Hello,

We sell hunting gear and want a ladder treestand for one hunter: a ladder that leans on a living tree, with a seat and a foot platform at the top. We expect to sell 10,000 a year. Price decides most sales, so this must be a cheap product.

The hunter with his gear weighs up to 136 kg (1,335 N). The seat, the platform and every step must each carry that without a permanent bend. His feet should be at least 4.5 m above the ground. He needs at least 400 x 550 mm to stand on, level when the stand is set up on level ground, and a seat 400 to 550 mm above it. No step may be higher than 480 mm.

Some customers use a rifle and others a bow. The rifle needs a padded rest in front of the seated hunter that takes 200 N. The bow hunter stands, and wants the seat and the rest out of his way. The arms need support too, for 400 N a side.

The trees are 305 to 508 mm thick, and landowners forbid nails and screws in them. The top must not slide or twist on the trunk, and the ladder should not sway as he climbs. Forest ground is uneven, so the distance from ladder to trunk will vary.

Customers carry the stand into the woods in pieces, put it together with ordinary hand tools and raise it with two helpers. No piece may be longer than 1.5 m, and the whole stand should weigh no more than 32 kg. It stays outdoors through the season, from -30 to 50 °C.

We supply the body harness separately.

Regards

# The design

### What the hunter's weight does

The rating is 1,335 N on the seat, the platform or any one rung. A boot in the middle of a rung is the simplest case. The harder one is the whole stand: the hunter sits about 1.58 m behind the ladder's feet and the tree holds the top 5.51 m up. If the top can slide on the bark, the tree only pushes back, with 1,335 x 1.58 / 5.51 = 383 N, and the ladder must resist the rest in bending. So the grip on the trunk matters as much as the steel.

### A ladder that fits in the car

I set the ladder 12 degrees from upright, with rungs every 420 mm. Twelve rungs, with the platform as the thirteenth step, put the feet at about 5.09 m. Three sections of four rungs would be 1,760 mm long with their joints, over the 1.5 m limit. Four sections of three rungs are 1,340 mm at most.

The rails are 25 mm square tube with a 1.5 mm wall, in S355 steel, 410 mm between centres. Rungs are the same tube, 385 mm long. With the ends taken as simple supports, a rung sees 1,335 x 385 / 4 = 128 N·m, which over 973 mm³ is 132 MPa against a yield of 355. At twice the rating it sees 264 MPa; a 21 mm rung, with 653 mm³, would see 394 MPa and yield.

Each joint is a 29 mm square socket, welded to the upper rail and reaching 80 mm down over the lower one. The rail ends meet and carry the thrust; the overlap carries bending. A wire lock pin keeps the sections together without tools; only the top joint, under the platform, is bolted.

### Holding the platform out

A platform carried by its front joint alone would see 1,335 x 0.683 / 2 = 456 N·m in each 22 mm side tube with the hunter at the rear edge. That is 627 MPa, so it fails. Instead, two diagonal braces run from the ladder to the frame, and two rear supports hang the back edge from the seat's side rails.

The floor is raised expanded steel on a 22 mm tube frame with three bars of 29 mm tube beneath it. If the centre bar took the whole load at mid-span, it would see 1,335 x 640 / 4 = 214 N·m, which over 1,358 mm³ is 157 MPa. At twice the rating that is 315 MPa, where a 22 mm bar would reach 590 MPa. The bent tube under the front edge, 435 mm long, then sees 2,670 x 435 / 4 = 290 N·m. That would be 400 MPa in 22 mm tube, so it is 25 mm tube, at 298 MPa. The bars and the bent tube are flush with the frame on top and hang a little below it.

### Staying put on a round trunk

A straight crossbar touches a trunk along one line and can slip sideways. I use a V with a 130 degree opening, bent from 22 mm tube, with a toothed plate on each flank. Trunks of 305 and 508 mm touch the flanks 71 and 118 mm from the V's apex; the teeth run from 10 to 190 mm.

A ratchet strap pulls the teeth into the bark. Two criss-cross straps run from the V, behind the trunk, and down to the ladder. They can be tightened from the ground.

### Steadying the ladder

A telescopic bar from the fifth rung to the trunk shortens the free span. An 18 mm tube slides in a 22 mm tube and ends in a V yoke, with its own strap. Eight holes at 50 mm in one tube and six at 37.5 mm in the other give 12.5 mm steps over most of a 400 mm travel; the steps are coarser near full length.

### Sitting, then standing with a bow

The ladder is too narrow for a seat between its rails, so two flared rails widen the frame from 410 to 556 mm between centres. Coated polyester mesh is sewn round two seat arms that hinge at the back. Lowered, the seat rests on the side rails. Raised, it passes upright and leans on the trunk, with no latch.

A loaded fabric pulls its arms together. With 50 mm of sag the pull is 1,335 x 471 / (8 x 50) = 1.57 kN. A bar between the arms' front ends resists it, and an M6 screw in that bar moves the left arm out by up to 6.4 mm to tighten the fabric.

A fixed rifle rest would block the bow. Mine is a padded tube loop on two pegs. Lifted 28 mm, it clears the 25 mm right peg and swings aside on the taller left one, where a screw running in a neck keeps it from coming off.

### Making 10,000 a year

Nearly everything is stock tube, sawn, drilled in jigs and MIG welded. Bent tubes share one radius for each size: 60, 50 and 40 mm for 25, 22 and 18 mm tube. Bolt holes stay on the straights. The toothed plates, brackets, tabs and end cap are stamped from 3 mm S235 plate, and their numbers pay for the dies.

Weldments are powder coated, and hollows that welding would shut get a 3 mm vent. Sliding tubes have 1 mm of play. A 0.07 mm coat on four faces takes 0.28 mm of it.

The expanded steel, foam, straps, lock pins, plugs, washers and fasteners are bought. All 25 frame bolts are 1/4-20 with 7/16 in heads, so one wrench size serves them.

### Order of assembly

On the ground, the flared rails are bolted to the platform, then come the side rails, the V, the rear supports and the armrests. The seat goes on its pivots, the top ladder section and braces follow, and the rifle rest is set on its pegs. The other sections and the steadying bar are pinned on. The stand is walked upright, and the lower strap, the criss-cross straps and last the ratchet strap are fastened.

### Check against the brief

- **1,335 N on each step:** met, 132 MPa.
- **1,335 N on the platform:** met in the middle, 157 MPa in the centre bar. At a rear corner the side tube would see 1,335 x 200 = 267 N·m at its brace, or 367 MPa, if the rear supports took no share. Their share has to be worked out before release.
- **1,335 N on the seat:** the steel holds by calculation, at about 137 MPa in the arms with 50 mm of sag. The fabric and its seams are to be tested.
- **Feet at 4.5 m or more:** met, 5.09 m.
- **Standing area 400 x 550 mm:** met, 456 x 640 mm at the shorter edges.
- **Level platform:** met at the 12 degree lean. If uneven ground changes the lean, the platform tilts with it.
- **Seat height 400 to 550 mm:** met, about 455 mm at the rear and 485 mm at the front, unloaded.
- **Steps up to 480 mm:** met, 420 mm along the ladder.
- **Rifle rest, 200 N:** with all of it on one front corner, the armrest leg sees 200 x 586 = 117 N·m, or 258 MPa. The pegs and their tubes are to be tested. It is no guard rail for body weight.
- **Arm support, 400 N:** met, 400 x 290 / 4 = 29 N·m, or 64 MPa.
- **Seat and rest out of the way:** met. The seat turns up 102.5 degrees onto the trunk, and the rest swings aside by up to 199.5 degrees.
- **Trunks of 305 to 508 mm:** met on the teeth.
- **No nails or screws:** met, though the teeth mark the bark.
- **No sliding, twisting or sway:** missed while someone climbs to fasten the ratchet strap, with only the other straps holding. The grip and the sway are to be tested on trees.
- **Varying distance to the trunk:** met within the bar's 400 mm of travel.
- **Hand tools:** met, with 7/16 in wrenches and two hex keys.
- **Raising with two helpers:** not shown. Three people have to try it with the full stand.
- **Pieces up to 1.5 m:** met, 1,340 mm.
- **32 kg:** missed, at about 38 kg. Rails with a 1.2 mm wall would save mass, but they would raise the stress in the worst sliding case below from 326 to 394 MPa, past yield. One rung fewer would save only 1.3 kg, so I ask the buyer whether that weight will do.
- **A season outdoors at -30 to 50 °C:** to be tested.
- **Cheap:** not costed. Material, bought parts and labour must be priced first.

One weak spot remains. If the teeth slide freely with the hunter seated, the ladder rails see about 220 N·m each at the braces, or 226 MPa, and I estimate collapse at about 1.5 times the rating. With him at the platform's rear edge they see about 317 N·m, or 326 MPa, and yield at about 1.1 times the rating. The ratchet strap must therefore be tight before anyone uses the stand, yet someone has to climb to fasten it, with only the other straps holding. That need is missed. Before release the ratchet strap must give way to a top strap that is fastened and tightened from the ground, which the model doesn't have yet. Still to be worked out are how its webbing is closed behind a trunk 5.5 m up, and how it is drawn tight and locked from below. Its grip at twice the rating has to be tested.

design.py (build123d, millimetres) builds the pieces and their assembly, and ends with product, the parts list, where each made piece names the folder of its shop programs. Its other words: bodies: what moves as one, the first standing still; joins: how the copies of a body hold; joints: a tree, each at 0 in the pose drawn; after: joints that move first; holds_by: the pair that keeps a setting, or hand, or load; stops: copies that meet at the end of a range; followers: pushed along until they touch; order: each copy with the way it comes from, and how far; show: about six seconds of the product at work; stands: false if it is held, hung or bolted down; mounted: what a wall, door or bench holds; comes_out: pulls right out; along: threaded on before the wire is fixed; flexes: a piece that bends as the hinge; pushed: stays until it is moved on; slings: cloth or cord fast to two bodies; bends: pressed aside as the other moves; seat: steadied by a rider; in_place: wound, tied or threaded where it sits; carries: the load of its use; yearly: how many are made in a year; spec: the ratings, loads, sizes and flows of such a product; turn: leaves its place by turning. Part 1 of 2:

FILE: design.py
"""Ladder treestand for one hunter, strapped to its tree: x along the rungs, y toward the trunk."""
from collections import defaultdict
from math import acos, asin, atan2, cos, degrees, hypot, pi, radians, sin, sqrt, tan

from build123d import *


X, Y, Z, ORIGIN = Vector(1, 0, 0), Vector(0, 1, 0), Vector(0, 0, 1), Vector(0, 0, 0)
SIDES = (1, -1)  # the sitter's left, then right
UP, DOWN = (Align.CENTER, Align.CENTER, Align.MIN), (Align.CENTER, Align.CENTER, Align.MAX)


def rising(angle):
    """The direction toward the tree, so many degrees above level."""
    return Y.rotate(Axis.X, angle)


def sided(point, side):
    """The point as it is for side 1, mirrored for side -1."""
    return Vector(side * point.X, point.Y, point.Z)


def across(half):
    """A symmetric centre line from its left half."""
    return [sided(point, s) for s in SIDES for point in half[::s] if s > 0 or point.X]


def place(at, z, x=None):
    return Plane(at, x_dir=x, z_dir=z).location


# Tube stock: square tube has one wall, and slides in another with 1 mm of play for its seam, its tolerance and the coat
SLEEVE, LARGE, MEDIUM, SPIGOT, SMALL = 29, 25, 22, 21, 18  # LARGE slides in SLEEVE, SPIGOT in LARGE, SMALL in MEDIUM
WALL, ROUND_WALL, CORNER, PLATE = 1.5, 1.2, 3, 3
SQUARE = {w: {"type": "box", "w": w, "h": w, "wall": WALL, "r": CORNER} for w in (SLEEVE, LARGE, MEDIUM, SPIGOT, SMALL)}
BRACE_D = 19
ROUND = {d: {"type": "tube", "d": d, "wall": ROUND_WALL} for d in (LARGE, BRACE_D)}
BEND = {LARGE: 60, MEDIUM: 50, SMALL: 40}  # centre-line radius for each size
SNUG = (SLEEVE - LARGE) / 2 - WALL  # the weld jig presses a spigot or socket against one wall
HOLE = 7  # clearance for 1/4 in bolts and pins
VENT = 3  # in each tube that is shut at both ends

# Hardware: 1/4-20 UNC with 7/16 in hexagons, 1/4 in wire lock pins
INCH, BOLT_INCHES = 25.4, (1.5, 2.25, 2.5, 2.75, 3.25)  # each stands two threads or more out of its nut
BOLT_D, BOLT_PITCH, BOLT_AF, BOLT_HEAD = INCH / 4, INCH / 20, INCH * 7 / 16, 4
NUT_H, NUT_FLANGE = 6.5, 15
WASHER_D, WASHER_BORE, WASHER_T, SPACER_T = 18, 6.8, 1.6, 8
PIN_L, PIN_HEAD, PIN_HEAD_H, PIN_SPAN, PIN_LOOP, PIN_WIRE, LOOP_OPEN = 1.75 * INCH, 10, 6, 36, 49, 2.5, 100
PLUG_HEAD, PLUG_DEEP, PLUG_SKIN = 3, 11, 1.2

# Ladder
LEAN, HALF, PITCH, FIRST_RUNG, RUNGS, SECTIONS = 12, 205, 420, 145, 3, 4
SECTION, RUNG_L = RUNGS * PITCH, 2 * HALF - LARGE
SOCKET_L, SOCKET_DEEP = 100, 80
PIN_DROP = SOCKET_DEEP - SOCKET_L / 2  # the pin lies so far under the rail's top end
CLIMB, BACK = rising(90 - LEAN), rising(-LEAN)
BRACE_S, FLARE_S = 4530, SECTIONS * SECTION  # sizes named _S run up the ladder from its feet
DECK_S = FLARE_S + FIRST_RUNG  # the platform is the thirteenth step
RAIL_HOLES = [(Z * (SECTION - PIN_DROP), Y)]
TOP_RAIL_HOLES = RAIL_HOLES + [(Z * (BRACE_S % SECTION), X)]
SOCKET_HOLES = [(Vector(-SNUG, 0, SOCKET_L / 2), Y)]  # all sockets lie aside the same way, so that a narrow or wide section still enters
RUNG_VENT = (Z * (RUNG_L / 5), Y)  # underneath, away from the most stressed middle


def ladder(s, x=0):
    """The point so far up the ladder."""
    return Vector(x, 0, LARGE / 2 * sin(radians(LEAN))) + CLIMB * s


DECK = ladder(DECK_S)  # sizes of the top count from here, the middle between the platform's front bolts

# Flared rails and side rails
WIDE, SEAT_H, SLOPE, KNEE = 278, 460, 24, 130
FLARE_FROM, FLARE_TO, FLARE_L = 192, 287, 345
FLARE_PATH = [ORIGIN, Z * FLARE_FROM, Vector(WIDE - HALF, 0, FLARE_TO), Vector(WIDE - HALF, 0, FLARE_L)]
SPIGOT_L, SPIGOT_IN, SPIGOT_BOLT = 100, 35, 35
FLARE_HOLES = [(Z * FIRST_RUNG, X), (FLARE_PATH[-1] - Z * SPIGOT_IN / 2, Y)]  # the upper pair is filled by the spigot's plug welds
SPIGOT_HOLES = [(Vector(-SNUG, 0, SPIGOT_IN + SPIGOT_BOLT), Y)]
ARM_Y, PIVOT_Y, REAR_Y, BLADE_BOLT_Y, SIDE_END = 415, 665, 705, (628, 732), 747
SIDE_FOOT = CLIMB * (FLARE_L - FIRST_RUNG)
SIDE_KNEE = SIDE_FOOT + CLIMB * KNEE
SIDE_HIP = SIDE_KNEE + rising(SLOPE) * ((SEAT_H - SIDE_KNEE.Z) / sin(radians(SLOPE)))
SIDE_PATH = [SIDE_FOOT, SIDE_KNEE, SIDE_HIP, Vector(0, SIDE_END, SEAT_H)]
SIDE_HOLES = [(SIDE_FOOT + CLIMB * SPIGOT_BOLT, BACK)]
SIDE_HOLES += [(Vector(0, y, SEAT_H), X) for y in (ARM_Y, PIVOT_Y, REAR_Y)] + [(Vector(0, y, SEAT_H), Z) for y in BLADE_BOLT_Y]

# Platform
DECK_X, DECK_FRONT, DECK_REAR = HALF + (LARGE + MEDIUM) / 2, -18, REAR_Y - MEDIUM
BRACE_TOP, REAR_BOLT_X = Vector(0, 483, -3), 150
FRAME_PATH = across([Vector(DECK_X, DECK_FRONT), Vector(DECK_X, DECK_REAR)])
FRAME_HOLES = [(X * s * DECK_X + at, X * s) for s in SIDES for at in (ORIGIN, BRACE_TOP)] + [(Vector(s * REAR_BOLT_X, DECK_REAR), Y) for s in SIDES]
BOW_X, BOW_Y, BOW_Z, BOW_ANGLE = 175, 45, (MEDIUM - LARGE) / 2, 9  # flush with the frame on top
BOW_TIP = BOW_Y - BOW_X * tan(radians(BOW_ANGLE))
BOW_PATH = across([Vector(DECK_X - MEDIUM / 2, BOW_Y), Vector(BOW_X, BOW_Y), Y * BOW_TIP])
BOW_VENT = (Vector(BOW_X + MEDIUM, BOW_Y), -Z)
BAR_X, BAR_REAR, BAR_Z = DECK_X / 2, DECK_REAR - MEDIUM / 2, (MEDIUM - SLEEVE) / 2  # three bars under the mesh, flush with the frame on top
BOW_BACK = BOW_TIP + LARGE / 2 / cos(radians(BOW_ANGLE))
CENTRE_BAR_L, SIDE_BAR_L = (BAR_REAR - BOW_BACK - x * tan(radians(BOW_ANGLE)) for x in (SLEEVE / 2, BAR_X))
BAR_VENT = (Z * 100, X)
MESH_LONG, MESH_SHORT, STRAND_W, STRAND_T, BOND = 76, 34, 3.7, 3.4, 8  # raised expanded steel, 1-1/2 in No. 9 (ASTM F1267)
MESH_COLUMNS, MESH_STRANDS, MESH_CORNER = 6, 42, 18
MESH_X, MESH_REAR = MESH_COLUMNS * MESH_LONG / 2, DECK_REAR + 2
STRAND_CANT, STRAND_RISE = degrees(asin(2 * STRAND_W / MESH_SHORT)), sqrt((MESH_SHORT / 2) ** 2 - STRAND_W**2)
MESH_OUTLINE = [Y * BOW_TIP, *across([Vector(MESH_X, BOW_Y), Vector(MESH_X, MESH_REAR - MESH_CORNER), Vector(MESH_X - MESH_CORNER, MESH_REAR)])]

# Rear supports and braces
SUPPORT_X, SUPPORT_H, SUPPORT_GAP = WIDE - (LARGE + MEDIUM) / 2, SEAT_H + 20, 1.5  # the gap leaves room for the spigot's weld
SUPPORT_PATH = [X * SUPPORT_GAP, X * SUPPORT_X, Vector(SUPPORT_X, 0, SUPPORT_H)]
SUPPORT_HOLES = [(X * REAR_BOLT_X, Y), (Vector(SUPPORT_X, 0, SEAT_H), X)]
BRACE_FOOT = ladder(BRACE_S, HALF + LARGE / 2 + ROUND_WALL)  # outside the ladder rail; the top end lies inside the platform frame
BRACE_RUN = DECK + BRACE_TOP + X * (DECK_X - MEDIUM / 2 - ROUND_WALL) - BRACE_FOOT
BRACE_EYE, BRACE_FLAT, BRACE_TAPER, BRACE_W = 9, 55, 1.2 * BRACE_D, pi * (BRACE_D - ROUND_WALL) / 2 + ROUND_WALL
BRACE_CROP = 6  # off each corner of the flats, so that they pass under the mesh wherever its strands lie
BRACE_L, BRACE_WAY = BRACE_RUN.length + 2 * BRACE_EYE, BRACE_RUN.normalized()
BRACE_HOLES, BRACE_VENT = [(Z * z, X) for z in (BRACE_EYE, BRACE_L - BRACE_EYE)], (Z * (BRACE_FLAT + 2 * BRACE_D), -X)

# Tree blade and trunk
TREE_R, TREE_H = 215, 6000
VEE, VEE_Y, BLADE_FRONT, BLADE_Z = 65, 724, 613, SEAT_H - (LARGE + MEDIUM) / 2  # VEE is half the included angle
BLADE_PATH = across([Vector(WIDE, BLADE_FRONT), Vector(WIDE, VEE_Y + WIDE / tan(radians(VEE))), Y * VEE_Y])
BLADE_HOLES = [(Vector(s * WIDE, y), Z) for s in SIDES for y in BLADE_BOLT_Y]
TEETH, TOOTH_PITCH, TOOTH_H, TOOTH_R, TIP_R, TOOTH_OUT = 9, 20, 9, 1.5, 0.5, 30  # the tips stand so far from the tube's middle
TOOTH_PLATE_L, TOOTH_PLATE_W, HOOK_HOLE, HOOK_AT = 230, 36, 12, (214, -13)  # the hole passes a 25 mm ratchet strap's S-hook, bare or vinyl-dipped
TOOTH_RISE = TIP_R * (hypot(1, 2 * TOOTH_H / TOOTH_PITCH) - 1)  # what rounding takes off a tip
TOOTH_OUTLINE = [(0, -TOOTH_PLATE_W), (TOOTH_PLATE_L, -TOOTH_PLATE_W), (TOOTH_PLATE_L, 0), ((TEETH + 0.5) * TOOTH_PITCH, 0)]
TOOTH_OUTLINE += [(k * TOOTH_PITCH / 2, TOOTH_RISE - TOOTH_H * (1 - k % 2)) for k in range(2 * TEETH, -1, -1)]
APEX = DECK + Vector(0, VEE_Y + TOOTH_OUT / sin(radians(VEE)), BLADE_Z + (MEDIUM + PLATE) / 2)
TREE = Y * (APEX.Y + TREE_R / sin(radians(VEE)))
TOOTH_START = TREE_R / tan(radians(VEE)) - TEETH * TOOTH_PITCH / 2  # the middle tooth meets this trunk
TOOTH_PLATES = [place(APEX + Y.rotate(Axis.Z, -s * VEE) * TOOTH_START, Z * s, Y.rotate(Axis.Z, -s * VEE)) for s in SIDES]

# Armrests
ARM_X, ARM_HALF = WIDE + (LARGE + SMALL) / 2, (REAR_Y - ARM_Y) / 2
ARM_H, ARM_KNEE, ARM_TAIL, SPLAY = 257, 45, 15, 12
ARM_TOP = Vector((ARM_H - ARM_KNEE) * tan(radians(SPLAY)), 0, ARM_H)
ARM_PATH = [point + Y * s * ARM_HALF for s in SIDES for point in [-Z * ARM_TAIL, Z * ARM_KNEE, ARM_TOP][::s]]
ARM_HOLES = [(Y * s * ARM_HALF, X) for s in SIDES]
FOAM_D, FOAM_GRIP, ARM_FOAM_L = 48, 2, 9 * INCH  # the bore is so much smaller than its tube
BRACKET_H, BRACKET_SPAN = 175, 30  # two forked plates straddle each front leg and are welded to three of its faces
BRACKET_W, BRACKET_NOSE, BRACKET_R, FORK_W, FORK_DEEP, FORK_R = 32, 14, 10, 19.2, 15, 1.5
PEG_D, PEG_HOLE, PEG_OUT, PEG_DOWN = 17, 17.25, 22, BRACKET_SPAN + 6  # welded under each plate, so that the J-tube's seat stays flat
PEG_ASIDE = (BRACKET_SPAN - PLATE) / 2 * tan(radians(SPLAY))  # the lower plate is turned over, and the peg stands upright on the splayed leg
PEG_AT = DECK + Vector(ARM_X + (BRACKET_H - ARM_KNEE) * tan(radians(SPLAY)), ARM_Y - SMALL / 2 - PEG_OUT, SEAT_H + BRACKET_H + BRACKET_SPAN / 2)
BRACKET_OUTLINE = [Vector(BRACKET_W / 2, -BRACKET_NOSE), Vector(BRACKET_W / 2, PEG_OUT + FORK_DEEP), Vector(FORK_W / 2, PEG_OUT + FORK_DEEP), Vector(FORK_W / 2, PEG_OUT)]
BRACKET_OUTLINE = [point + X * PEG_ASIDE for point in across(BRACKET_OUTLINE)]

# The shooting rail is a gate: lifted off the short right peg, it swings on the left one, where a screw in the J-tube runs in a neck
PEG_UP, PEG_CHAMFER, RAIL_LIFT, RAIL_SWING = 25, 3, 28, 199.5
PIVOT_PEG_UP, PIVOT_PEG_HEAD, PIVOT_PEG_CHAMFER, NECK_D = 77, 5, 1, 13
STOP_D, STOP_PITCH, STOP_L, STOP_HEAD, STOP_HEAD_H, STOP_KEY = 4, 0.7, 4, 7.6, 2.2, 2.5  # ISO 7380 M4 x 4
STOP_Z = PIVOT_PEG_UP - PIVOT_PEG_HEAD - RAIL_LIFT - STOP_D / 2
NECK_L, NECK_DEEP = RAIL_LIFT + STOP_D + 1, (PEG_D - NECK_D) / 2

# Shooting rail: J_REACH to FOAM_START count from the J-tube's corner
J_RISE, J_REACH, J_BOLT, RAIL_START, FOAM_START, RAIL_TILT = 115, 205, 170, 145, 190, 18
J_TUBE = {"type": "tube", "d": MEDIUM, "wall": 2}
RAIL, RAIL_ROOT = sided(PEG_AT, 0) + Z * J_RISE, X * PEG_AT.X
RAIL_CORNERS = [X * x - rising(-RAIL_TILT) * reach for x, reach in ((440, 352), (295, 584))]
RAIL_WAY = (RAIL_CORNERS[0] - RAIL_ROOT).normalized()
J_ANGLE, J_YAW = degrees(asin(RAIL_WAY.Z)), degrees(atan2(RAIL_WAY.X, -RAIL_WAY.Y))
J_PATH = [ORIGIN, Z * J_RISE, Z * J_RISE - rising(-J_ANGLE) * J_REACH]
J_HOLES = [(Z * J_RISE - rising(-J_ANGLE) * J_BOLT, rising(90 - J_ANGLE))]
STOP_AT = Vector(0, -MEDIUM / 2, STOP_Z)  # tapped in both J-tubes, so that either fits either side
STOP_SEAT, STOP_WAY = PEG_AT + STOP_AT.rotate(Axis.Z, J_YAW), -Y.rotate(Axis.Z, J_YAW)
SHOOTING_PATH, FOAM_PATH = (across([RAIL_ROOT + RAIL_WAY * start, *RAIL_CORNERS]) for start in (RAIL_START, FOAM_START))
RAIL_BOLT, RAIL_BOLT_WAY = RAIL_ROOT + RAIL_WAY * J_BOLT, rising(90 - J_ANGLE).rotate(Axis.Z, J_YAW)
SHOOTING_HOLES = [(sided(RAIL_BOLT, s), sided(RAIL_BOLT_WAY, s)) for s in SIDES]

# Seat: the arms rise from their pivots and turn down, so that the cross tubes lie flat on the side rails' slope
SEAT_RISE, SEAT_TAIL, NOSE_L, CROSS_AT, SEAT_UP = 6, 14, 70, 30, 102.5  # raised, it leans on the trunk
NOSE, NOSE_ANGLE, SEAT_X = rising(SLOPE), SEAT_RISE + SLOPE, SUPPORT_X - SPACER_T
SEAT_L = ((LARGE + 3 * MEDIUM) / 2 + (PIVOT_Y - SIDE_HIP.Y) * sin(radians(SLOPE))) / sin(radians(NOSE_ANGLE))
SEAT_PATH, SEAT_HOLES = [Y * SEAT_TAIL, -Y * SEAT_L, -Y * SEAT_L - rising(NOSE_ANGLE) * NOSE_L], [(ORIGIN, X)]
PIVOT = DECK + Vector(0, PIVOT_Y, SEAT_H)
SEAT = Pos(PIVOT) * Rot(-SEAT_RISE, 0, 0)
NOSE_TIP = PIVOT - rising(-SEAT_RISE) * SEAT_L - NOSE * NOSE_L
CROSS = NOSE_TIP + NOSE * (NOSE_L - CROSS_AT) - rising(SLOPE + 90) * MEDIUM  # the middle of the tensioner
CROSS_OUT, LEFT_CROSS_L, RIGHT_CROSS_L, CROSS_BOLT_X = 292, 145, 115, 200
CROSS_HOLES = [(Z * (CROSS_OUT - CROSS_BOLT_X), Y)]
TENSIONER_L = 556
TENSIONER_HOLES = [(Z * (TENSIONER_L / 2 - CROSS_BOLT_X), Y)]
TENSION_NUT, TENSION_NUT_L, TENSION_NUT_IN = {"type": "rect", "w": 14, "h": 14, "r": 1}, 10, 8
SCREW_D, SCREW_PITCH, SCREW_L, SCREW_HEAD, SCREW_HEAD_H, SCREW_KEY, KEY_HOLE = 6, 1, 70, 15, 2.5, 4, 7  # M6 x 70
SCREW_OUT = CROSS_OUT - SCREW_HEAD_H - (TENSIONER_L / 2 + TENSION_NUT_L - TENSION_NUT_IN)
TAKE_UP = SPACER_T - WASHER_T  # the left pivot has a washer for a spacer: the screw in front and that bolt behind draw the whole arm out so far
FABRIC_T, FABRIC_REAR, FABRIC_LAP, HEM, HEM_X, NOSE_SLEEVE = 1, -22, 20, 15, 185, 26
SLEEVE_X = SEAT_X - 0.4  # sewn narrower than the arms stand, so that it pulls them against the screw and the bolts' heads
FABRIC_Z, FABRIC_HALF = (MEDIUM + FABRIC_T) / 2, SLEEVE_X + MEDIUM / 2 - CORNER
FABRIC_BEND, HEM_BEND = CORNER + FABRIC_T / 2, 1.5 * FABRIC_T
LAP = Vector(SEAT_X - FABRIC_Z - MEDIUM, FABRIC_Z - FABRIC_T - 0.1)
SLEEVE_LINE = [*[Vector(SLEEVE_X + FABRIC_Z, s * FABRIC_Z) for s in SIDES], Vector(SEAT_X - FABRIC_Z, -FABRIC_Z), LAP, LAP - X * FABRIC_LAP]
NOSE_SETBACK = BEND[MEDIUM] * tan(radians(NOSE_ANGLE / 2))
SLEEVE_FRONT, APRON_L = NOSE_SETBACK - SEAT_L, NOSE_L - NOSE_SETBACK

# Stabilizer, under the fifth rung
STAB_RUNG_S = FIRST_RUNG + 4 * PITCH
TAB_W, TAB_DROP, TAB_GAP, TAB_R = 19, 26, MEDIUM + 1.5, 1.5
STAB_PIN = ladder(STAB_RUNG_S - LARGE / 2 - TAB_DROP)
OUTER_L, OUTER_TAIL, OUTER_PIN, OUTER_PITCH = 570, 14, 545, 50
OUTER_HOLES = [(Z * OUTER_TAIL, X)] + [(Z * (OUTER_PIN - k * OUTER_PITCH), X) for k in range(8)]
LENGTH_PIN = STAB_PIN + Y * (OUTER_PIN - OUTER_TAIL)
YOKE, YOKE_BASE, YOKE_ARM, YOKE_ANGLE, YOKE_BEND = {"type": "rect", "w": 6, "h": 25}, 20, 50, 45, 10
YOKE_PATH = across([X * YOKE_BASE + X.rotate(Axis.Z, YOKE_ANGLE) * YOKE_ARM, X * YOKE_BASE])
YOKE_EDGE = YOKE_PATH[0] + Y.rotate(Axis.Z, YOKE_ANGLE) * YOKE["w"] / 2  # what meets the bark
YOKE_Y = TREE.Y - sqrt(TREE_R**2 - YOKE_EDGE.X**2) - YOKE_EDGE.Y
INNER_L, INNER_PITCH = 1230, 0.75 * OUTER_PITCH  # six closer holes split the outer tube's steps; the bar is drawn at mid-travel
INNER_Y = YOKE_Y - YOKE["w"] / 2 - INNER_L
INNER_HOLES = [(Z * (LENGTH_PIN.Y - INNER_Y - k * INNER_PITCH), X) for k in range(6)]
BAR_IN, BAR_OUT = STAB_PIN.Y + BOLT_D / 2 - INNER_Y, STAB_PIN.Y + OUTER_L - INNER_Y  # against the hinge pin; free of the tube
FOLD_UP, FOLD_DOWN = -32.5, 98.37  # the tube meets the rung above, or the rung below

# Straps
WEB_W, WEB_T, HITCH_T = 25, 1.2, 2.5
HOOK_L, HOOK_R, HOOK_EYE_H, HOOK_WIRE, RING_WIRE = 80, 13, 21, 8, 4
BLADE_HITCH_Y, LADDER_HITCH_S, TAIL_HITCH_S, BAR_HITCH_Y = 762, STAB_RUNG_S - 28, 1595, YOKE_Y - 25
WRAP_TOP, WRAP_LOW = 4580, 4010  # heights where a criss-cross strap meets and leaves the trunk
RINGS_AT, BUCKLE_AT = 120, 80


def on_bark(angle, z, lift=0):
    """The middle of webbing that lies on the trunk, so many degrees from +x."""
    return TREE + X.rotate(Axis.Z, angle) * (TREE_R + WEB_T / 2 + lift) + Z * z


def meets_bark(point):
    """The angle at which taut webbing from a point in front, on the +x side, meets the trunk."""
    x, y = point.X, point.Y - TREE.Y
    return degrees(atan2(y, x) + acos((TREE_R + WEB_T / 2) / hypot(x, y)))


HOOK_CENTRE, CAM_START = (TOOTH_PLATES[0] * Pos(HOOK_AT)).position, Vector((SMALL + HITCH_T) / 2, BAR_HITCH_Y, STAB_PIN.Z)
HOOK_WAY, CAM_WAY = ((on_bark(meets_bark(point), point.Z) - point).normalized() for point in (HOOK_CENTRE, CAM_START))
HOOK_START = HOOK_CENTRE + HOOK_WAY * ((HOOK_HOLE - HOOK_WIRE) / 2)
HOOK_EYE, CAM_FACE = HOOK_START + HOOK_WAY * HOOK_L, CAM_WAY.cross(Z)
STRAP_START = DECK + Vector(WIDE, BLADE_HITCH_Y, BLADE_Z - (MEDIUM + HITCH_T) / 2)
STRAP_END = ladder(LADDER_HITCH_S, -HALF - (LARGE + HITCH_T) / 2)
WRAP_FROM, WRAP_TO = meets_bark(STRAP_START), 180 - meets_bark(sided(STRAP_END, -1))
STRAP_WAYS = [(on_bark(WRAP_FROM, WRAP_TOP) - STRAP_START).normalized(), (STRAP_END - on_bark(WRAP_TO, WRAP_LOW)).normalized()]
STRAP_FACE = X.rotate(Axis.Z, WRAP_TO)
RINGS = STRAP_END - STRAP_WAYS[1] * RINGS_AT + STRAP_FACE * WEB_T / 2


def profile(section):
    """The cross-section of a tube or bar."""
    with BuildSketch() as sketch:
        if "d" in section:
            Circle(section["d"] / 2)
        elif "r" in section:
            RectangleRounded(section["w"], section["h"], section["r"])
        else:
            Rectangle(section["w"], section["h"])
        if "wall" in section:
            offset(amount=-section["wall"], mode=Mode.SUBTRACT)
    return sketch.sketch


def straight(section, length):
    """Adds a length of stock along z."""
    extrude(profile(section), amount=length)

def bent(section, points, radius, mode=Mode.ADD):
    """Adds stock that is bent at each inner point of its centre line."""
    heading = (points[1] - points[0]).normalized()
    toward = heading.cross(points[2] - points[1]).cross(heading)
    with BuildLine() as line:
        FilletPolyline(*points, radius=radius)
    sweep(profile(section).moved(place(points[0], heading, toward)), path=line.wire(), mode=mode)


def drill(holes):
    """Bolt holes through both walls."""
    with Locations(*[place(at, along) for at, along in holes]):
        Cylinder(HOLE / 2, 2 * SLEEVE, mode=Mode.SUBTRACT)


def vent(hole):
    """A small hole through one wall."""
    with Locations(place(*hole)):
        Cylinder(VENT / 2, SLEEVE, align=UP, mode=Mode.SUBTRACT)


def make_ladder_rail():
    with BuildPart() as rail:
        straight(SQUARE[LARGE], SECTION)
        drill(RAIL_HOLES)
    return rail.part

def make_top_ladder_rail():
    with BuildPart() as rail:
        straight(SQUARE[LARGE], SECTION)
        drill(TOP_RAIL_HOLES)
    return rail.part


def make_rung():
    with BuildPart() as rung:
        straight(SQUARE[LARGE], RUNG_L)
        vent(RUNG_VENT)
    return rung.part


def make_socket():
    with BuildPart() as socket:
        straight(SQUARE[SLEEVE], SOCKET_L)
        drill(SOCKET_HOLES)
    return socket.part


def make_flared_rail():
    with BuildPart() as rail:
        bent(SQUARE[LARGE], FLARE_PATH, BEND[LARGE])
        drill(FLARE_HOLES)
    return rail.part


def make_rail_spigot():
    with BuildPart() as spigot:
        straight(SQUARE[SPIGOT], SPIGOT_L)
        drill(SPIGOT_HOLES)
    return spigot.part


def make_side_rail():
    with BuildPart() as rail:
        bent(SQUARE[LARGE], SIDE_PATH, BEND[LARGE])
        drill(SIDE_HOLES)
    return rail.part


def make_platform_frame():
    with BuildPart() as frame:
        bent(SQUARE[MEDIUM], FRAME_PATH, BEND[MEDIUM])
        drill(FRAME_HOLES)
    return frame.part


def make_platform_bow():
    with BuildPart() as bow:
        bent(SQUARE[LARGE], BOW_PATH, BEND[LARGE])
        vent(BOW_VENT)
    return bow.part


def make_centre_bar():
    with BuildPart() as bar:
        straight(SQUARE[SLEEVE], CENTRE_BAR_L)
        vent(BAR_VENT)
    return bar.part


def make_side_bar():
    with BuildPart() as bar:
        straight(SQUARE[SLEEVE], SIDE_BAR_L + SLEEVE)
        split(bisect_by=Plane(Z * SIDE_BAR_L, z_dir=Z.rotate(Axis.Y, BOW_ANGLE)), keep=Keep.BOTTOM)  # mitred to the bow
        vent(BAR_VENT)
    return bar.part


def make_mesh():
    zigzag = [(k * MESH_LONG / 2 + s * BOND / 2, (-1) ** k * STRAND_RISE / 2) for k in range(-MESH_COLUMNS, MESH_COLUMNS + 1) for s in (-1, 1)]
    strand = [(x, y + s * STRAND_T / 2) for s in (-1, 1) for x, y in zigzag[::-s]]
    canted = Z.rotate(Axis.X, -STRAND_CANT)
    with BuildPart() as mesh:  # the strands stand on edge and grip a boot; the long way of the diamonds spans the bars
        with BuildSketch(*[place((0, DECK_REAR - (k - 0.5) * MESH_SHORT / 2, STRAND_W), canted * (-1) ** k, X) for k in range(MESH_STRANDS)]):
            Polygon(*strand, align=None)
        extrude(amount=STRAND_W / 2, both=True)
        with BuildSketch():  # sheared so that every edge lies on the frame
            Polygon(*MESH_OUTLINE, align=None)
        extrude(amount=3 * STRAND_W, mode=Mode.INTERSECT)
    return mesh.part


def make_rear_support():
    with BuildPart() as support:
        bent(SQUARE[MEDIUM], SUPPORT_PATH, BEND[MEDIUM])
        drill(SUPPORT_HOLES)
    return support.part


def make_support_spigot():
    with BuildPart() as spigot:
        straight(SQUARE[SMALL], SPIGOT_L)
    return spigot.part


def make_brace():
    with BuildPart() as brace:
        with BuildSketch():
            Rectangle(2 * ROUND_WALL, BRACE_W)
        extrude(amount=BRACE_FLAT)
        chamfer(brace.edges().filter_by(Axis.X).group_by(Axis.Z)[0], BRACE_CROP)
        with BuildSketch(Plane.XY.offset(BRACE_FLAT)):
            Rectangle(2 * ROUND_WALL, BRACE_W)
        with BuildSketch(Plane.XY.offset(BRACE_FLAT + BRACE_TAPER)):
            Circle(BRACE_D / 2)
        loft()
        extrude(profile(ROUND[BRACE_D]).moved(Pos(0, 0, BRACE_FLAT + BRACE_TAPER)), amount=BRACE_L / 2 - BRACE_FLAT - BRACE_TAPER)
        mirror(about=Plane.XY.offset(BRACE_L / 2))
        drill(BRACE_HOLES)
        vent(BRACE_VENT)
    return brace.part


def make_blade_tube():
    with BuildPart() as tube:
        bent(SQUARE[MEDIUM], BLADE_PATH, BEND[MEDIUM])
        drill(BLADE_HOLES)
    return tube.part


def make_toothed_plate():
    with BuildPart() as plate:
        with BuildSketch() as outline:
            Polygon(*TOOTH_OUTLINE, align=None)
            fillet(outline.vertices().filter_by(lambda corner: corner.Y < TOOTH_RISE / 2), TOOTH_R)
            fillet(outline.vertices().group_by(Axis.Y)[-1], TIP_R)
            with Locations(HOOK_AT):
                Circle(HOOK_HOLE / 2, mode=Mode.SUBTRACT)
        extrude(amount=PLATE / 2, both=True)
    return plate.part


def make_armrest():
    with BuildPart() as armrest:
        bent(SQUARE[SMALL], ARM_PATH, BEND[SMALL])
        drill(ARM_HOLES)
    return armrest.part


def make_peg_bracket():
    with BuildPart() as bracket:
        with BuildSketch() as outline:
            Polygon(*BRACKET_OUTLINE, align=None)
            fillet(outline.vertices().filter_by_position(Axis.Y, 0, 2 * PEG_OUT), FORK_R)
            fillet(outline.vertices().group_by(Axis.Y)[0], BRACKET_R)
            Circle(PEG_HOLE / 2, mode=Mode.SUBTRACT)
        extrude(amount=PLATE / 2, both=True)
    return bracket.part


def make_peg():
    with BuildPart() as peg:  # cold-drawn bar; the chamfer leads the J-tube on
        Cylinder(PEG_D / 2, PEG_DOWN + PEG_UP, align=UP)
        chamfer(peg.edges().filter_by(GeomType.CIRCLE), PEG_CHAMFER)
    return peg.part


def make_pivot_peg():
    head = PEG_DOWN + PIVOT_PEG_UP - PIVOT_PEG_HEAD
    with BuildPart() as peg:
        Cylinder(PEG_D / 2, PEG_DOWN + PIVOT_PEG_UP, align=UP)
        chamfer(peg.edges().filter_by(GeomType.CIRCLE), PIVOT_PEG_CHAMFER)
        with BuildSketch(Plane.XZ):  # the neck: square under the head, sloped at its loaded root
            Polygon((NECK_D / 2, head), (NECK_D / 2, head - NECK_L), (PEG_D / 2, head - NECK_L - NECK_DEEP), (PEG_D / 2, head), align=None)
        revolve(axis=Axis.Z, mode=Mode.SUBTRACT)
    return peg.part


def make_armrest_foam():
    with BuildPart() as foam:  # the round bore is stretched to the tube's square
        with Locations(ARM_TOP):
            Cylinder(FOAM_D / 2, ARM_FOAM_L, rotation=(90, 0, 0))
        bent({"w": SMALL - FOAM_GRIP, "h": SMALL - FOAM_GRIP, "r": CORNER}, ARM_PATH[1:-1], BEND[SMALL], Mode.SUBTRACT)
    return foam.part


def make_j_tube():
    with BuildPart() as tube:
        bent(J_TUBE, J_PATH, BEND[MEDIUM])
        drill(J_HOLES)
        with Locations(place(STOP_AT, -Y)):
            Hole(STOP_D / 2, MEDIUM / 2)  # M4
    return tube.part


def make_shooting_rail():
    with BuildPart() as rail:
        bent(ROUND[LARGE], SHOOTING_PATH, BEND[LARGE])
        drill(SHOOTING_HOLES)
    return rail.part


def make_rail_foam():
    with BuildPart() as foam:
        bent({"d": FOAM_D, "wall": (FOAM_D - LARGE + FOAM_GRIP) / 2}, FOAM_PATH, BEND[LARGE])
    return foam.part


def make_seat_arm():
    with BuildPart() as arm:
        bent(SQUARE[MEDIUM], SEAT_PATH, BEND[MEDIUM])
        drill(SEAT_HOLES)
    return arm.part


def make_left_cross_tube():
    with BuildPart() as tube:
        straight(SQUARE[MEDIUM], LEFT_CROSS_L)
    return tube.part


def make_right_cross_tube():
    with BuildPart() as tube:
        straight(SQUARE[MEDIUM], RIGHT_CROSS_L)
        drill(CROSS_HOLES)
    return tube.part


def make_end_cap():
    with BuildPart() as cap:
        with BuildSketch():
            RectangleRounded(MEDIUM, MEDIUM, CORNER)
            Circle(KEY_HOLE / 2, mode=Mode.SUBTRACT)  # for a 4 mm hex key
        extrude(amount=PLATE)
    return cap.part


def make_tensioner_bar():
    with BuildPart() as bar:
        straight(SQUARE[SMALL], TENSIONER_L)
        drill(TENSIONER_HOLES)
    return bar.part


def make_tensioner_nut():
    with BuildPart() as nut:
        straight(TENSION_NUT, TENSION_NUT_L)
        with Locations(-X * SNUG):
            Hole(SCREW_D / 2)  # M6, on the bar's centre line
    return nut.part


def make_seat_fabric():
    with BuildPart() as fabric:
        for start, length in ((Plane.XZ.offset(-FABRIC_REAR), FABRIC_REAR - SLEEVE_FRONT), (Plane(SEAT_PATH[-1], X, -rising(NOSE_ANGLE)), -NOSE_SLEEVE)):
            with BuildSketch(start):  # sleeves with sewn laps: along each arm, and round its nose beyond the cross tube
                with BuildLine():
                    FilletPolyline(*across(SLEEVE_LINE[::-1]), radius=FABRIC_BEND)
                trace(line_width=FABRIC_T)
            extrude(amount=length)
        with BuildSketch(Plane.YZ):  # the apron follows the arms' noses
            with BuildLine():
                arc = JernArc((SLEEVE_FRONT, FABRIC_Z), (-1, 0), BEND[MEDIUM] + FABRIC_Z, NOSE_ANGLE)
                apron = PolarLine(arc @ 1, APRON_L, direction=arc % 1)
            trace(line_width=FABRIC_T)
        extrude(amount=FABRIC_HALF, both=True)
        for edge, way, turn in ((apron @ 1, apron % 1, 180), ((FABRIC_REAR, FABRIC_Z), (1, 0), -180)):  # hems
            with BuildSketch(Plane.YZ):
                with BuildLine():
                    fold = JernArc(edge, way, HEM_BEND, turn)
                    PolarLine(fold @ 1, HEM, direction=fold % 1)
                trace(line_width=FABRIC_T)
            extrude(amount=HEM_X, both=True)
    return fabric.part


def make_stabilizer_tab():
    with BuildPart() as tab:
        with BuildSketch() as outline:
            with Locations((0, TAB_DROP)):
                Rectangle(TAB_W, TAB_DROP, align=(Align.CENTER, Align.MAX))
            fillet(outline.vertices().group_by(Axis.Y)[-1], TAB_R)
            Circle(TAB_W / 2)
            Circle(HOLE / 2, mode=Mode.SUBTRACT)
        extrude(amount=PLATE / 2, both=True)
    return tab.part


def make_stabilizer_tube():
    with BuildPart() as tube:
        straight(SQUARE[MEDIUM], OUTER_L)
        drill(OUTER_HOLES)
    return tube.part


def make_stabilizer_bar():
    with BuildPart() as bar:
        straight(SQUARE[SMALL], INNER_L)
        drill(INNER_HOLES)
    return bar.part


def make_yoke():
    with BuildPart() as yoke:
        bent(YOKE, YOKE_PATH, YOKE_BEND)
    return yoke.part


def hexagon(height):
    """Adds a 7/16 in hexagon with its top corners chamfered."""
    with BuildPart() as head:
        with BuildSketch():
            RegularPolygon(BOLT_AF / 2, 6, major_radius=False)
        extrude(amount=height)
        Cone(0.48 * BOLT_AF + height * sqrt(3), 0.48 * BOLT_AF, height, align=UP, mode=Mode.INTERSECT)
    add(head.part)


def make_bolt(inches):
    with BuildPart() as bolt:
        hexagon(BOLT_HEAD)
        Cylinder(BOLT_D / 2, inches * INCH, align=DOWN)
        chamfer(bolt.edges().sort_by(Axis.Z)[0], 0.6)
    return bolt.part


def make_locknut():
    with BuildPart() as nut:
        hexagon(NUT_H)
        Cylinder(NUT_FLANGE / 2, 1.2, align=UP)
        Hole(BOLT_D / 2)
    return nut.part


def make_washer(thickness):
    with BuildPart() as washer:
        Cylinder(WASHER_D / 2, thickness, align=UP)
        Hole(WASHER_BORE / 2)
    return washer.part


def make_tension_screw():
    with BuildPart() as screw:
        Cylinder(SCREW_HEAD / 2, SCREW_HEAD_H, align=UP)
        chamfer(screw.edges().sort_by(Axis.Z)[-1], 1.2)
        Cylinder(SCREW_D / 2, SCREW_L, align=DOWN)
        with BuildSketch(Plane.XY.offset(SCREW_HEAD_H)):
            RegularPolygon(SCREW_KEY / 2, 6, major_radius=False)
        extrude(amount=-SCREW_HEAD_H, mode=Mode.SUBTRACT)
    return screw.part


def make_stop_screw():
    with BuildPart() as screw:
        Cylinder(STOP_HEAD / 2, STOP_HEAD_H, align=UP)
        fillet(screw.edges().sort_by(Axis.Z)[-1], 1.8)
        Cylinder(STOP_D / 2, STOP_L, align=DOWN)
        with BuildSketch(Plane.XY.offset(STOP_HEAD_H)):
            RegularPolygon(STOP_KEY / 2, 6, major_radius=False)
        extrude(amount=-1.3, mode=Mode.SUBTRACT)
    return screw.part


def make_plug():
    bore, stem = MEDIUM - 2 * WALL, MEDIUM - 2 * (WALL + PLUG_SKIN)
    with BuildPart() as plug:  # the ribs are larger than the bore and are drawn as they lie once driven in
        straight({"w": MEDIUM, "h": MEDIUM, "r": CORNER}, PLUG_HEAD)
        fillet(plug.faces().sort_by(Axis.Z)[-1].edges(), PLUG_SKIN)
        straight({"w": stem, "h": stem, "r": CORNER - WALL, "wall": PLUG_SKIN}, -PLUG_DEEP)
        with BuildSketch(*[Plane.XY.offset(-PLUG_DEEP * k / 4) for k in (1, 2, 3)]):  # ribs
            add(profile({"w": bore, "h": bore, "r": CORNER - WALL, "wall": 1.5}))
        extrude(amount=0.9)
    return plug.part


def make_lock_pin():
    with BuildPart() as pin:
        Cylinder(PIN_HEAD / 2, PIN_HEAD_H, align=UP)
        Cylinder(BOLT_D / 2, PIN_L, align=DOWN)
        chamfer(pin.edges().sort_by(Axis.Z)[0], 1)
        with Locations(Z * PIN_HEAD_H / 2):
            Cylinder(PIN_WIRE / 2 + 0.1, 2 * PIN_HEAD, rotation=(90, 0, 0), mode=Mode.SUBTRACT)
    return pin.part


def make_lock_pin_loop():
    eye, head, tip = (BOLT_D + PIN_WIRE) / 2 + 0.1, Z * PIN_HEAD_H / 2, Z * (PIN_HEAD_H / 2 - PIN_SPAN)
    hook = [head + Vector(point) for point in ((7, -8), (0, -8), (0, 8), (7, 8), (15, 0), (20, 0))]
    with BuildPart() as loop:  # the hook swings in the pin's head, the eye springs over its tip
        bent({"d": PIN_WIRE}, hook, PIN_WIRE)
        bent({"d": PIN_WIRE}, [hook[-1], head + X * PIN_LOOP, tip + X * PIN_LOOP, tip + X * eye], PIN_SPAN / 2 - 1)
        with Locations(tip):
            Torus(eye, PIN_WIRE / 2 + 0.1)
    return loop.part


def make_trunk():
    with BuildPart() as trunk:
        Cylinder(TREE_R, TREE_H, align=UP)
    return trunk.part


def hitch(at, size):
    """Adds webbing that is hitched round a square tube."""
    wide = size + 2 * HITCH_T
    extrude(profile({"w": wide, "h": wide, "r": CORNER + HITCH_T, "wall": HITCH_T}).moved(at), amount=WEB_W / 2, both=True)


def girth(start):
    """Adds level webbing from a point, round the back of the trunk, to that point's mirror image."""
    meets = on_bark(meets_bark(start), 0)
    with BuildSketch(Plane.XY.offset(start.Z)) as band:
        with BuildLine():
            ThreePointArc(meets, on_bark(90, 0), sided(meets, -1))
            for s in SIDES:
                Line((s * start.X, start.Y), sided(meets, s))
        trace(line_width=WEB_T)
    extrude(band.sketch, amount=WEB_W / 2, both=True)


def make_ratchet_strap():
    with BuildPart() as strap:
        girth(HOOK_EYE)
        with Locations(*[sided(HOOK_EYE, s) for s in SIDES]):  # sewn loops round the hooks' eyes
            Cylinder(HOOK_WIRE / 2 + WEB_T, WEB_W)
            Cylinder(HOOK_WIRE / 2, WEB_W, mode=Mode.SUBTRACT)
    return strap.part

def make_strap_hook():
    eye = [(HOOK_L - 22, -HOOK_EYE_H), (HOOK_L, -HOOK_EYE_H), (HOOK_L, HOOK_EYE_H), (HOOK_L - 20, HOOK_EYE_H)]
    with BuildPart() as hook:
        with BuildLine(Plane.XZ):
            CenterArc((HOOK_R, 0), HOOK_R, 90, 170)
            FilletPolyline((HOOK_R, HOOK_R), (3 * HOOK_R, HOOK_R), *eye, radius=HOOK_WIRE)
        with BuildSketch(Plane((HOOK_R, 0, HOOK_R), z_dir=X)):
            Circle(HOOK_WIRE / 2)
        sweep()
    return hook.part

def make_ratchet():
    with BuildPart() as ratchet:  # closed, as sold; the webbing runs along x under it
        with BuildSketch(Plane.XZ):
            Polygon((-55, 0), (45, 0), (45, 34), (10, 34), (-55, 16), align=None)
        extrude(amount=16, both=True)
        with Locations(Z * 2):
            Box(120, 28, 40, align=UP, mode=Mode.SUBTRACT)
        with BuildSketch(Plane.XZ.offset(16), Plane.XZ.offset(-18)):  # toothed wheels
            with Locations((26, 19)):
                Polygon(*[Vector(r, 0).rotate(Axis.Z, 30 * k + turn) for k in range(12) for r, turn in ((13, 0), (17, 4))], align=None)
        extrude(amount=2)
        with BuildSketch(Plane.XZ.offset(18), Plane.XZ.offset(-20)):  # cheeks of the handle
            SlotCenterPoint((-14, 26), (26, 19), 14)
        extrude(amount=2)
        with Locations((26, 0, 19), (-54, 0, 33)):  # spool and grip
            Cylinder(6, 42, rotation=(90, 0, 0))
    return ratchet.part


def make_cam_strap():
    with BuildPart() as strap:
        hitch(place(sided(CAM_START, 0), Y, X), SMALL)
        girth(CAM_START)
    return strap.part


def make_cam_buckle():
    with BuildPart() as buckle:  # the webbing runs along x under it
        with BuildSketch():
            RectangleRounded(46, 32, 3)
            with Locations((-12, 0)):
                Rectangle(10, WEB_W + 1, mode=Mode.SUBTRACT)
        extrude(amount=8)
        with BuildSketch(Plane.XZ):  # the cam's lever
            Polygon((-4, 8), (20, 8), (18, 11), (-4, 15), align=None)
        extrude(amount=WEB_W / 2, both=True)
    return buckle.part


def make_cross_strap(side):
    """From the blade's corner on that side, behind the trunk, to the other ladder rail."""
    unrolled = Spline((radians(WRAP_FROM) * TREE_R, WRAP_TOP), (radians(WRAP_TO) * TREE_R, WRAP_LOW), tangents=[(hypot(w.X, w.Y), w.Z) for w in STRAP_WAYS])
    stations = [(STRAP_START, X, -Z)]
    for share in (k / 16 for k in range(17)):
        at, way = unrolled @ share, unrolled % share
        angle, lift = degrees(at.X / TREE_R), 1.5 * WEB_T * sin(pi * share) * (side > 0)  # the left strap lies over the right one
        stations.append((on_bark(angle, at.Y, lift), X.rotate(Axis.Z, angle), Y.rotate(Axis.Z, angle) * way.X + Z * way.Y))
    stations.append((STRAP_END, *stations[-1][1:]))
    sections = [Face.make_rect(WEB_T, WEB_W, Plane(*[sided(v, side) for v in station])) for station in stations]
    with BuildPart() as strap:
        for run in (sections[:2], sections[1:-1], sections[-2:]):
            loft(run)
        hitch(place(DECK + Vector(side * WIDE, BLADE_HITCH_Y, BLADE_Z), Y, X), MEDIUM)
        hitch(place(ladder(LADDER_HITCH_S, -side * HALF), CLIMB, X), LARGE)
        if side < 0:  # the spare tail is tied off lower down
            hitch(place(ladder(TAIL_HITCH_S, HALF), CLIMB, X), LARGE)
            with Locations(place(ladder(TAIL_HITCH_S, HALF) - BACK * (LARGE + HITCH_T) / 2, CLIMB, X)):
                Box(LARGE - 2 * CORNER, WEB_T, LADDER_HITCH_S - TAIL_HITCH_S, align=UP)
    return strap.part


def make_strap_rings():
    with BuildPart() as rings:  # the pair lies on the webbing, whose pass through them is left out
        with Locations((-7, 0, RING_WIRE / 2), (7, 0, 1.2 * RING_WIRE)):
            Torus((WEB_W + RING_WIRE) / 2, RING_WIRE / 2)
    return rings.part


hardware = defaultdict(list)  # the places of bolts, nuts, washers and plugs, by name


def put(names, way, travel=60):
    """A step of the assembly."""
    return {"put": names.split(", ") if isinstance(names, str) else names, "from": tuple(way), "travel": travel}


def fit(piece, at, way, travel=20):
    """Places one more copy of a piece of hardware, which comes from the way its z points; gives its step."""
    hardware[piece].append(place(at, way))
    return put(f"{piece}-{len(hardware[piece])}", way, travel)


def bolted(inches, seat, way, grip, washers=""):
    """A bolt that enters the work at seat, with its locknut and the washers named: "head", "nut". It works as a pin: the nut is only run up snug."""
    head, nut = seat - way * WASHER_T * ("head" in washers), seat + way * (grip + WASHER_T * ("nut" in washers))
    steps = [fit("Washer", seat, -way)] if "head" in washers else []
    steps.append(fit(f"Bolt {inches} in", head, -way, inches * INCH + 5))
    steps += [fit("Washer", seat + way * grip, way)] if "nut" in washers else []
    return steps + [fit("Locknut", nut, way)]


def both_sides(inches, seat, way, grip, washers=""):
    return [step for s in SIDES for step in bolted(inches, sided(seat, s), sided(way, s), grip, washers)]


INSIDE = WIDE - LARGE / 2
deck_bolts = both_sides(2.5, ladder(DECK_S, HALF - LARGE / 2), X, LARGE + MEDIUM, "nut")
spigot_bolts = both_sides(1.5, ladder(FLARE_S + FLARE_L + SPIGOT_BOLT, WIDE) - BACK * LARGE / 2, BACK, LARGE)
blade_bolts = [step for y in BLADE_BOLT_Y for step in both_sides(2.25, DECK + Vector(WIDE, y, SEAT_H + LARGE / 2), -Z, LARGE + MEDIUM)]
support_bolts = both_sides(2.25, DECK + Vector(REAR_BOLT_X, REAR_Y + MEDIUM / 2), -Y, 2 * MEDIUM)
armrest_bolts = both_sides(2.25, DECK + Vector(INSIDE, ARM_Y, SEAT_H), X, LARGE + SMALL, "nut")
armrest_bolts += both_sides(3.25, DECK + Vector(INSIDE - MEDIUM, REAR_Y, SEAT_H), X, MEDIUM + LARGE + SMALL, "nut")
cross_bolt = bolted(1.5, CROSS - X * CROSS_BOLT_X - NOSE * MEDIUM / 2, NOSE, MEDIUM)
pivot_bolts = both_sides(2.75, PIVOT + X * (SEAT_X - MEDIUM / 2), X, MEDIUM + SPACER_T + LARGE, "head nut")
end_washer = {**fit("Washer", PIVOT + X * INSIDE, -X), "from": Z}
socket_bolts = both_sides(1.5, ladder(FLARE_S - PIN_DROP, HALF) - BACK * SLEEVE / 2, BACK, SLEEVE)
brace_bolts = both_sides(1.5, DECK + BRACE_TOP + X * (DECK_X + MEDIUM / 2), -X, MEDIUM + 2 * ROUND_WALL, "head")
brace_bolts += both_sides(1.5, ladder(BRACE_S, HALF - LARGE / 2), X, LARGE + 2 * ROUND_WALL, "nut")
rail_bolts = both_sides(1.5, RAIL + RAIL_BOLT + RAIL_BOLT_WAY * LARGE / 2, -RAIL_BOLT_WAY, LARGE)
deck_plugs = [fit("Plug", DECK + Vector(s * DECK_X, DECK_FRONT), -Y) for s in SIDES]
support_plugs = [fit("Plug", DECK + Vector(s * SUPPORT_X, REAR_Y, SUPPORT_H), Z) for s in SIDES]
PINS = [place(ladder(k * SECTION - PIN_DROP, s * HALF) - BACK * SLEEVE / 2, -BACK, X * s) for k in range(1, SECTIONS) for s in SIDES]
PINS += [place(STAB_PIN + X * (TAB_GAP / 2 + PLATE), X, -Z), place(LENGTH_PIN + X * MEDIUM / 2, X, -Z)]

if __name__ == "__main__":
    rail, top_rail, rung, socket = make_ladder_rail(), make_top_ladder_rail(), make_rung(), make_socket()
    flared, spigot, side_rail, side_bar, support = make_flared_rail(), make_rail_spigot(), make_side_rail(), make_side_bar(), make_rear_support()
    brace, plate, armrest, bracket, foam = make_brace(), make_toothed_plate(), make_armrest(), make_peg_bracket(), make_armrest_foam()
    j_tube, seat_arm, tab, hook, rings = make_j_tube(), make_seat_arm(), make_stabilizer_tab(), make_strap_hook(), make_strap_rings()
    bolts = {inches: make_bolt(inches) for inches in BOLT_INCHES}
    nut, washer, plug, pin, loop = make_locknut(), make_washer(WASHER_T), make_plug(), make_lock_pin(), make_lock_pin_loop()
    top, brace_start, brace_face = Pos(DECK), BRACE_FOOT - BRACE_WAY * BRACE_EYE, BRACE_WAY.cross(X).cross(BRACE_WAY)
    armrests = [top * place((s * ARM_X, ARM_Y + ARM_HALF, SEAT_H), Z, X * s) for s in SIDES]
    assembly = Compound(children=[
        *[place(ladder(k * SECTION, s * HALF), CLIMB, X) * rail for k in range(SECTIONS - 1) for s in SIDES],  # Ladder rail
        *[place(ladder(FLARE_S - SECTION, s * HALF), CLIMB, X) * top_rail for s in SIDES],  # Top ladder rail
        *[place(ladder(FIRST_RUNG + k * PITCH, -RUNG_L / 2), X, -BACK) * rung for k in range(SECTIONS * RUNGS)],  # Rung
        *[place(ladder(k * SECTION - SOCKET_DEEP, s * HALF + SNUG), CLIMB, X) * socket for k in range(1, SECTIONS + 1) for s in SIDES],  # Socket
        *[place(ladder(FLARE_S, s * HALF), CLIMB, X * s) * flared for s in SIDES],  # Flared rail
        *[place(ladder(FLARE_S + FLARE_L - SPIGOT_IN, s * (WIDE + SNUG)), CLIMB, X * s) * spigot for s in SIDES],  # Rail spigot
        *[top * Pos(s * WIDE, 0, 0) * side_rail for s in SIDES],  # Side rail
        top * make_platform_frame(),  # Platform frame-1
        top * Pos(0, 0, BOW_Z) * make_platform_bow(),  # Platform bow-1
        top * place((0, BAR_REAR, BAR_Z), -Y, -X) * make_centre_bar(),  # Centre bar-1
        *[top * place((s * BAR_X, BAR_REAR, BAR_Z), -Y, X * s) * side_bar for s in SIDES],  # Side bar
        top * Pos(0, 0, MEDIUM / 2) * make_mesh(),  # Mesh-1
        *[top * place(Y * REAR_Y, Z, X * s) * support for s in SIDES],  # Rear support
        top * place((-SPIGOT_IN, REAR_Y, SNUG), X, Y) * make_support_spigot(),  # Support spigot-1
        *[place(sided(brace_start, s), sided(BRACE_WAY, s), sided(brace_face, s)) * brace for s in SIDES],  # Brace
        top * Pos(0, 0, BLADE_Z) * make_blade_tube(),  # Blade tube-1
        *[at * plate for at in TOOTH_PLATES],  # Toothed plate
        *[at * armrest for at in armrests],  # Armrest
        *[at * foam for at in armrests],  # Armrest foam
        *[place(sided(PEG_AT, s) - Z * (BRACKET_SPAN - k * (BRACKET_SPAN - PLATE)) / 2, Z * s * k, X * s * k) * bracket for s in SIDES for k in (1, -1)],  # Peg bracket
        Pos(PEG_AT - Z * PEG_DOWN) * make_pivot_peg(),  # Pivot peg-1
        Pos(sided(PEG_AT, -1) - Z * PEG_DOWN) * make_peg(),  # Peg-1
        place(STOP_SEAT, STOP_WAY) * make_stop_screw(),  # Stop screw-1
        *[Pos(sided(PEG_AT, s)) * Rot(0, 0, s * J_YAW) * j_tube for s in SIDES],  # J-tube
        Pos(RAIL) * make_shooting_rail(),  # Shooting rail-1
        Pos(RAIL) * make_rail_foam(),  # Rail foam-1
        *[SEAT * Pos(s * SEAT_X, 0, 0) * seat_arm for s in SIDES],  # Seat arm
        place(CROSS + X * CROSS_OUT, -X, NOSE) * make_left_cross_tube(),  # Left cross tube-1
        place(CROSS - X * CROSS_OUT, X, NOSE.cross(X)) * make_right_cross_tube(),  # Right cross tube-1
        place(CROSS + X * CROSS_OUT, X, NOSE) * make_end_cap(),  # End cap-1
        place(CROSS - X * TENSIONER_L / 2, X, NOSE.cross(X)) * make_tensioner_bar(),  # Tensioner bar-1
        place(CROSS + X * (TENSIONER_L / 2 - TENSION_NUT_IN) + NOSE * SNUG, X, NOSE) * make_tensioner_nut(),  # Tensioner nut-1
        place(CROSS + X * (CROSS_OUT - SCREW_HEAD_H), X) * make_tension_screw(),  # Tension screw-1
        SEAT * make_seat_fabric(),  # Seat fabric-1
        *[place(STAB_PIN + X * s * (TAB_GAP + PLATE) / 2, X, BACK) * tab for s in SIDES],  # Stabilizer tab
        place(STAB_PIN - Y * OUTER_TAIL, Y, X) * make_stabilizer_tube(),  # Stabilizer tube-1
        place((0, INNER_Y, STAB_PIN.Z), Y, X) * make_stabilizer_bar(),  # Stabilizer bar-1
        Pos(0, YOKE_Y, STAB_PIN.Z) * make_yoke(),  # Yoke-1
        *[at * bolts[1.5] for at in hardware["Bolt 1.5 in"]],  # Bolt 1.5 in
        *[at * bolts[2.25] for at in hardware["Bolt 2.25 in"]],  # Bolt 2.25 in
        *[at * bolts[2.5] for at in hardware["Bolt 2.5 in"]],  # Bolt 2.5 in
        *[at * bolts[2.75] for at in hardware["Bolt 2.75 in"]],  # Bolt 2.75 in
        *[at * bolts[3.25] for at in hardware["Bolt 3.25 in"]],  # Bolt 3.25 in
        *[at * nut for at in hardware["Locknut"]],  # Locknut
        *[at * washer for at in hardware["Washer"]],  # Washer
        place(PIVOT - X * INSIDE, X) * make_washer(SPACER_T),  # Spacer-1
        *[at * plug for at in hardware["Plug"]],  # Plug
        place(CROSS - X * CROSS_OUT, -X, NOSE) * plug,  # Plug-5
        *[place(NOSE_TIP + X * s * SEAT_X, -NOSE, X) * plug for s in SIDES],  # Plug
        *[at * pin for at in PINS],  # Lock pin
        *[at * loop for at in PINS],  # Lock pin loop
        Pos(TREE) * make_trunk(),  # Trunk-1
        make_ratchet_strap(),  # Ratchet strap-1
        *[place(sided(HOOK_START, s), Z, sided(HOOK_WAY, s)) * hook for s in SIDES],  # Strap hook
        place(on_bark(0, APEX.Z, WEB_T / 2), X, Y) * make_ratchet(),  # Ratchet-1
        make_cam_strap(),  # Cam strap-1
        place(CAM_START + CAM_WAY * BUCKLE_AT + CAM_FACE * WEB_T / 2, CAM_FACE, CAM_WAY) * make_cam_buckle(),  # Cam buckle-1
        make_cross_strap(1),  # Left cross strap-1
        make_cross_strap(-1),  # Right cross strap-1
        *[place(sided(RINGS, s), sided(STRAP_FACE, s), sided(STRAP_WAYS[1], s)) * rings for s in SIDES],  # Strap rings
    ])

TUBE_STEEL, PLATE_STEEL, PAINT = "structural steel S355", "mild steel S235", "#6e7263 paint"
TUBES = ("Ladder rail, Top ladder rail, Rung, Socket, Flared rail, Rail spigot, Side rail, Platform frame, Platform bow, Centre bar, Side bar, Rear support, "
         "Support spigot, Brace, Blade tube, Armrest, Pivot peg, Peg, Shooting rail, Seat arm, Left cross tube, Right cross tube, Tensioner bar, "
         "Stabilizer tube, Stabilizer bar").split(", ")
PLATES = ["Toothed plate", "Peg bracket", "End cap", "Tensioner nut", "Stabilizer tab", "Yoke"]


def made(name, material, finish, **more):
    return {"folder": name.lower().replace(" ", "_").replace("-", "_"), "material": material, "finish": finish, **more}


def bought(name, material="steel", finish="zinc steel", **more):
    return {"bought": name, "material": material, "finish": finish, **more}


def thread(male, d, pitch, length):
    return [{"male": male, "d": d, "pitch": pitch, "from": [0, 0, 0], "to": [0, 0, length]}]


def group(name, *steps):
    return {"group": name, "steps": list(steps)}


def section_pieces(k):
    """Ladder section k from the foot: its rails, its rungs and the sockets at its lower end."""
    rails = [f"Top ladder rail-{i}" if k == SECTIONS - 1 else f"Ladder rail-{2 * k + i}" for i in (1, 2)]
    return rails, [f"Rung-{RUNGS * k + i + 1}" for i in range(RUNGS)], [f"Socket-{2 * k - 2 + i}" for i in (1, 2) if k]
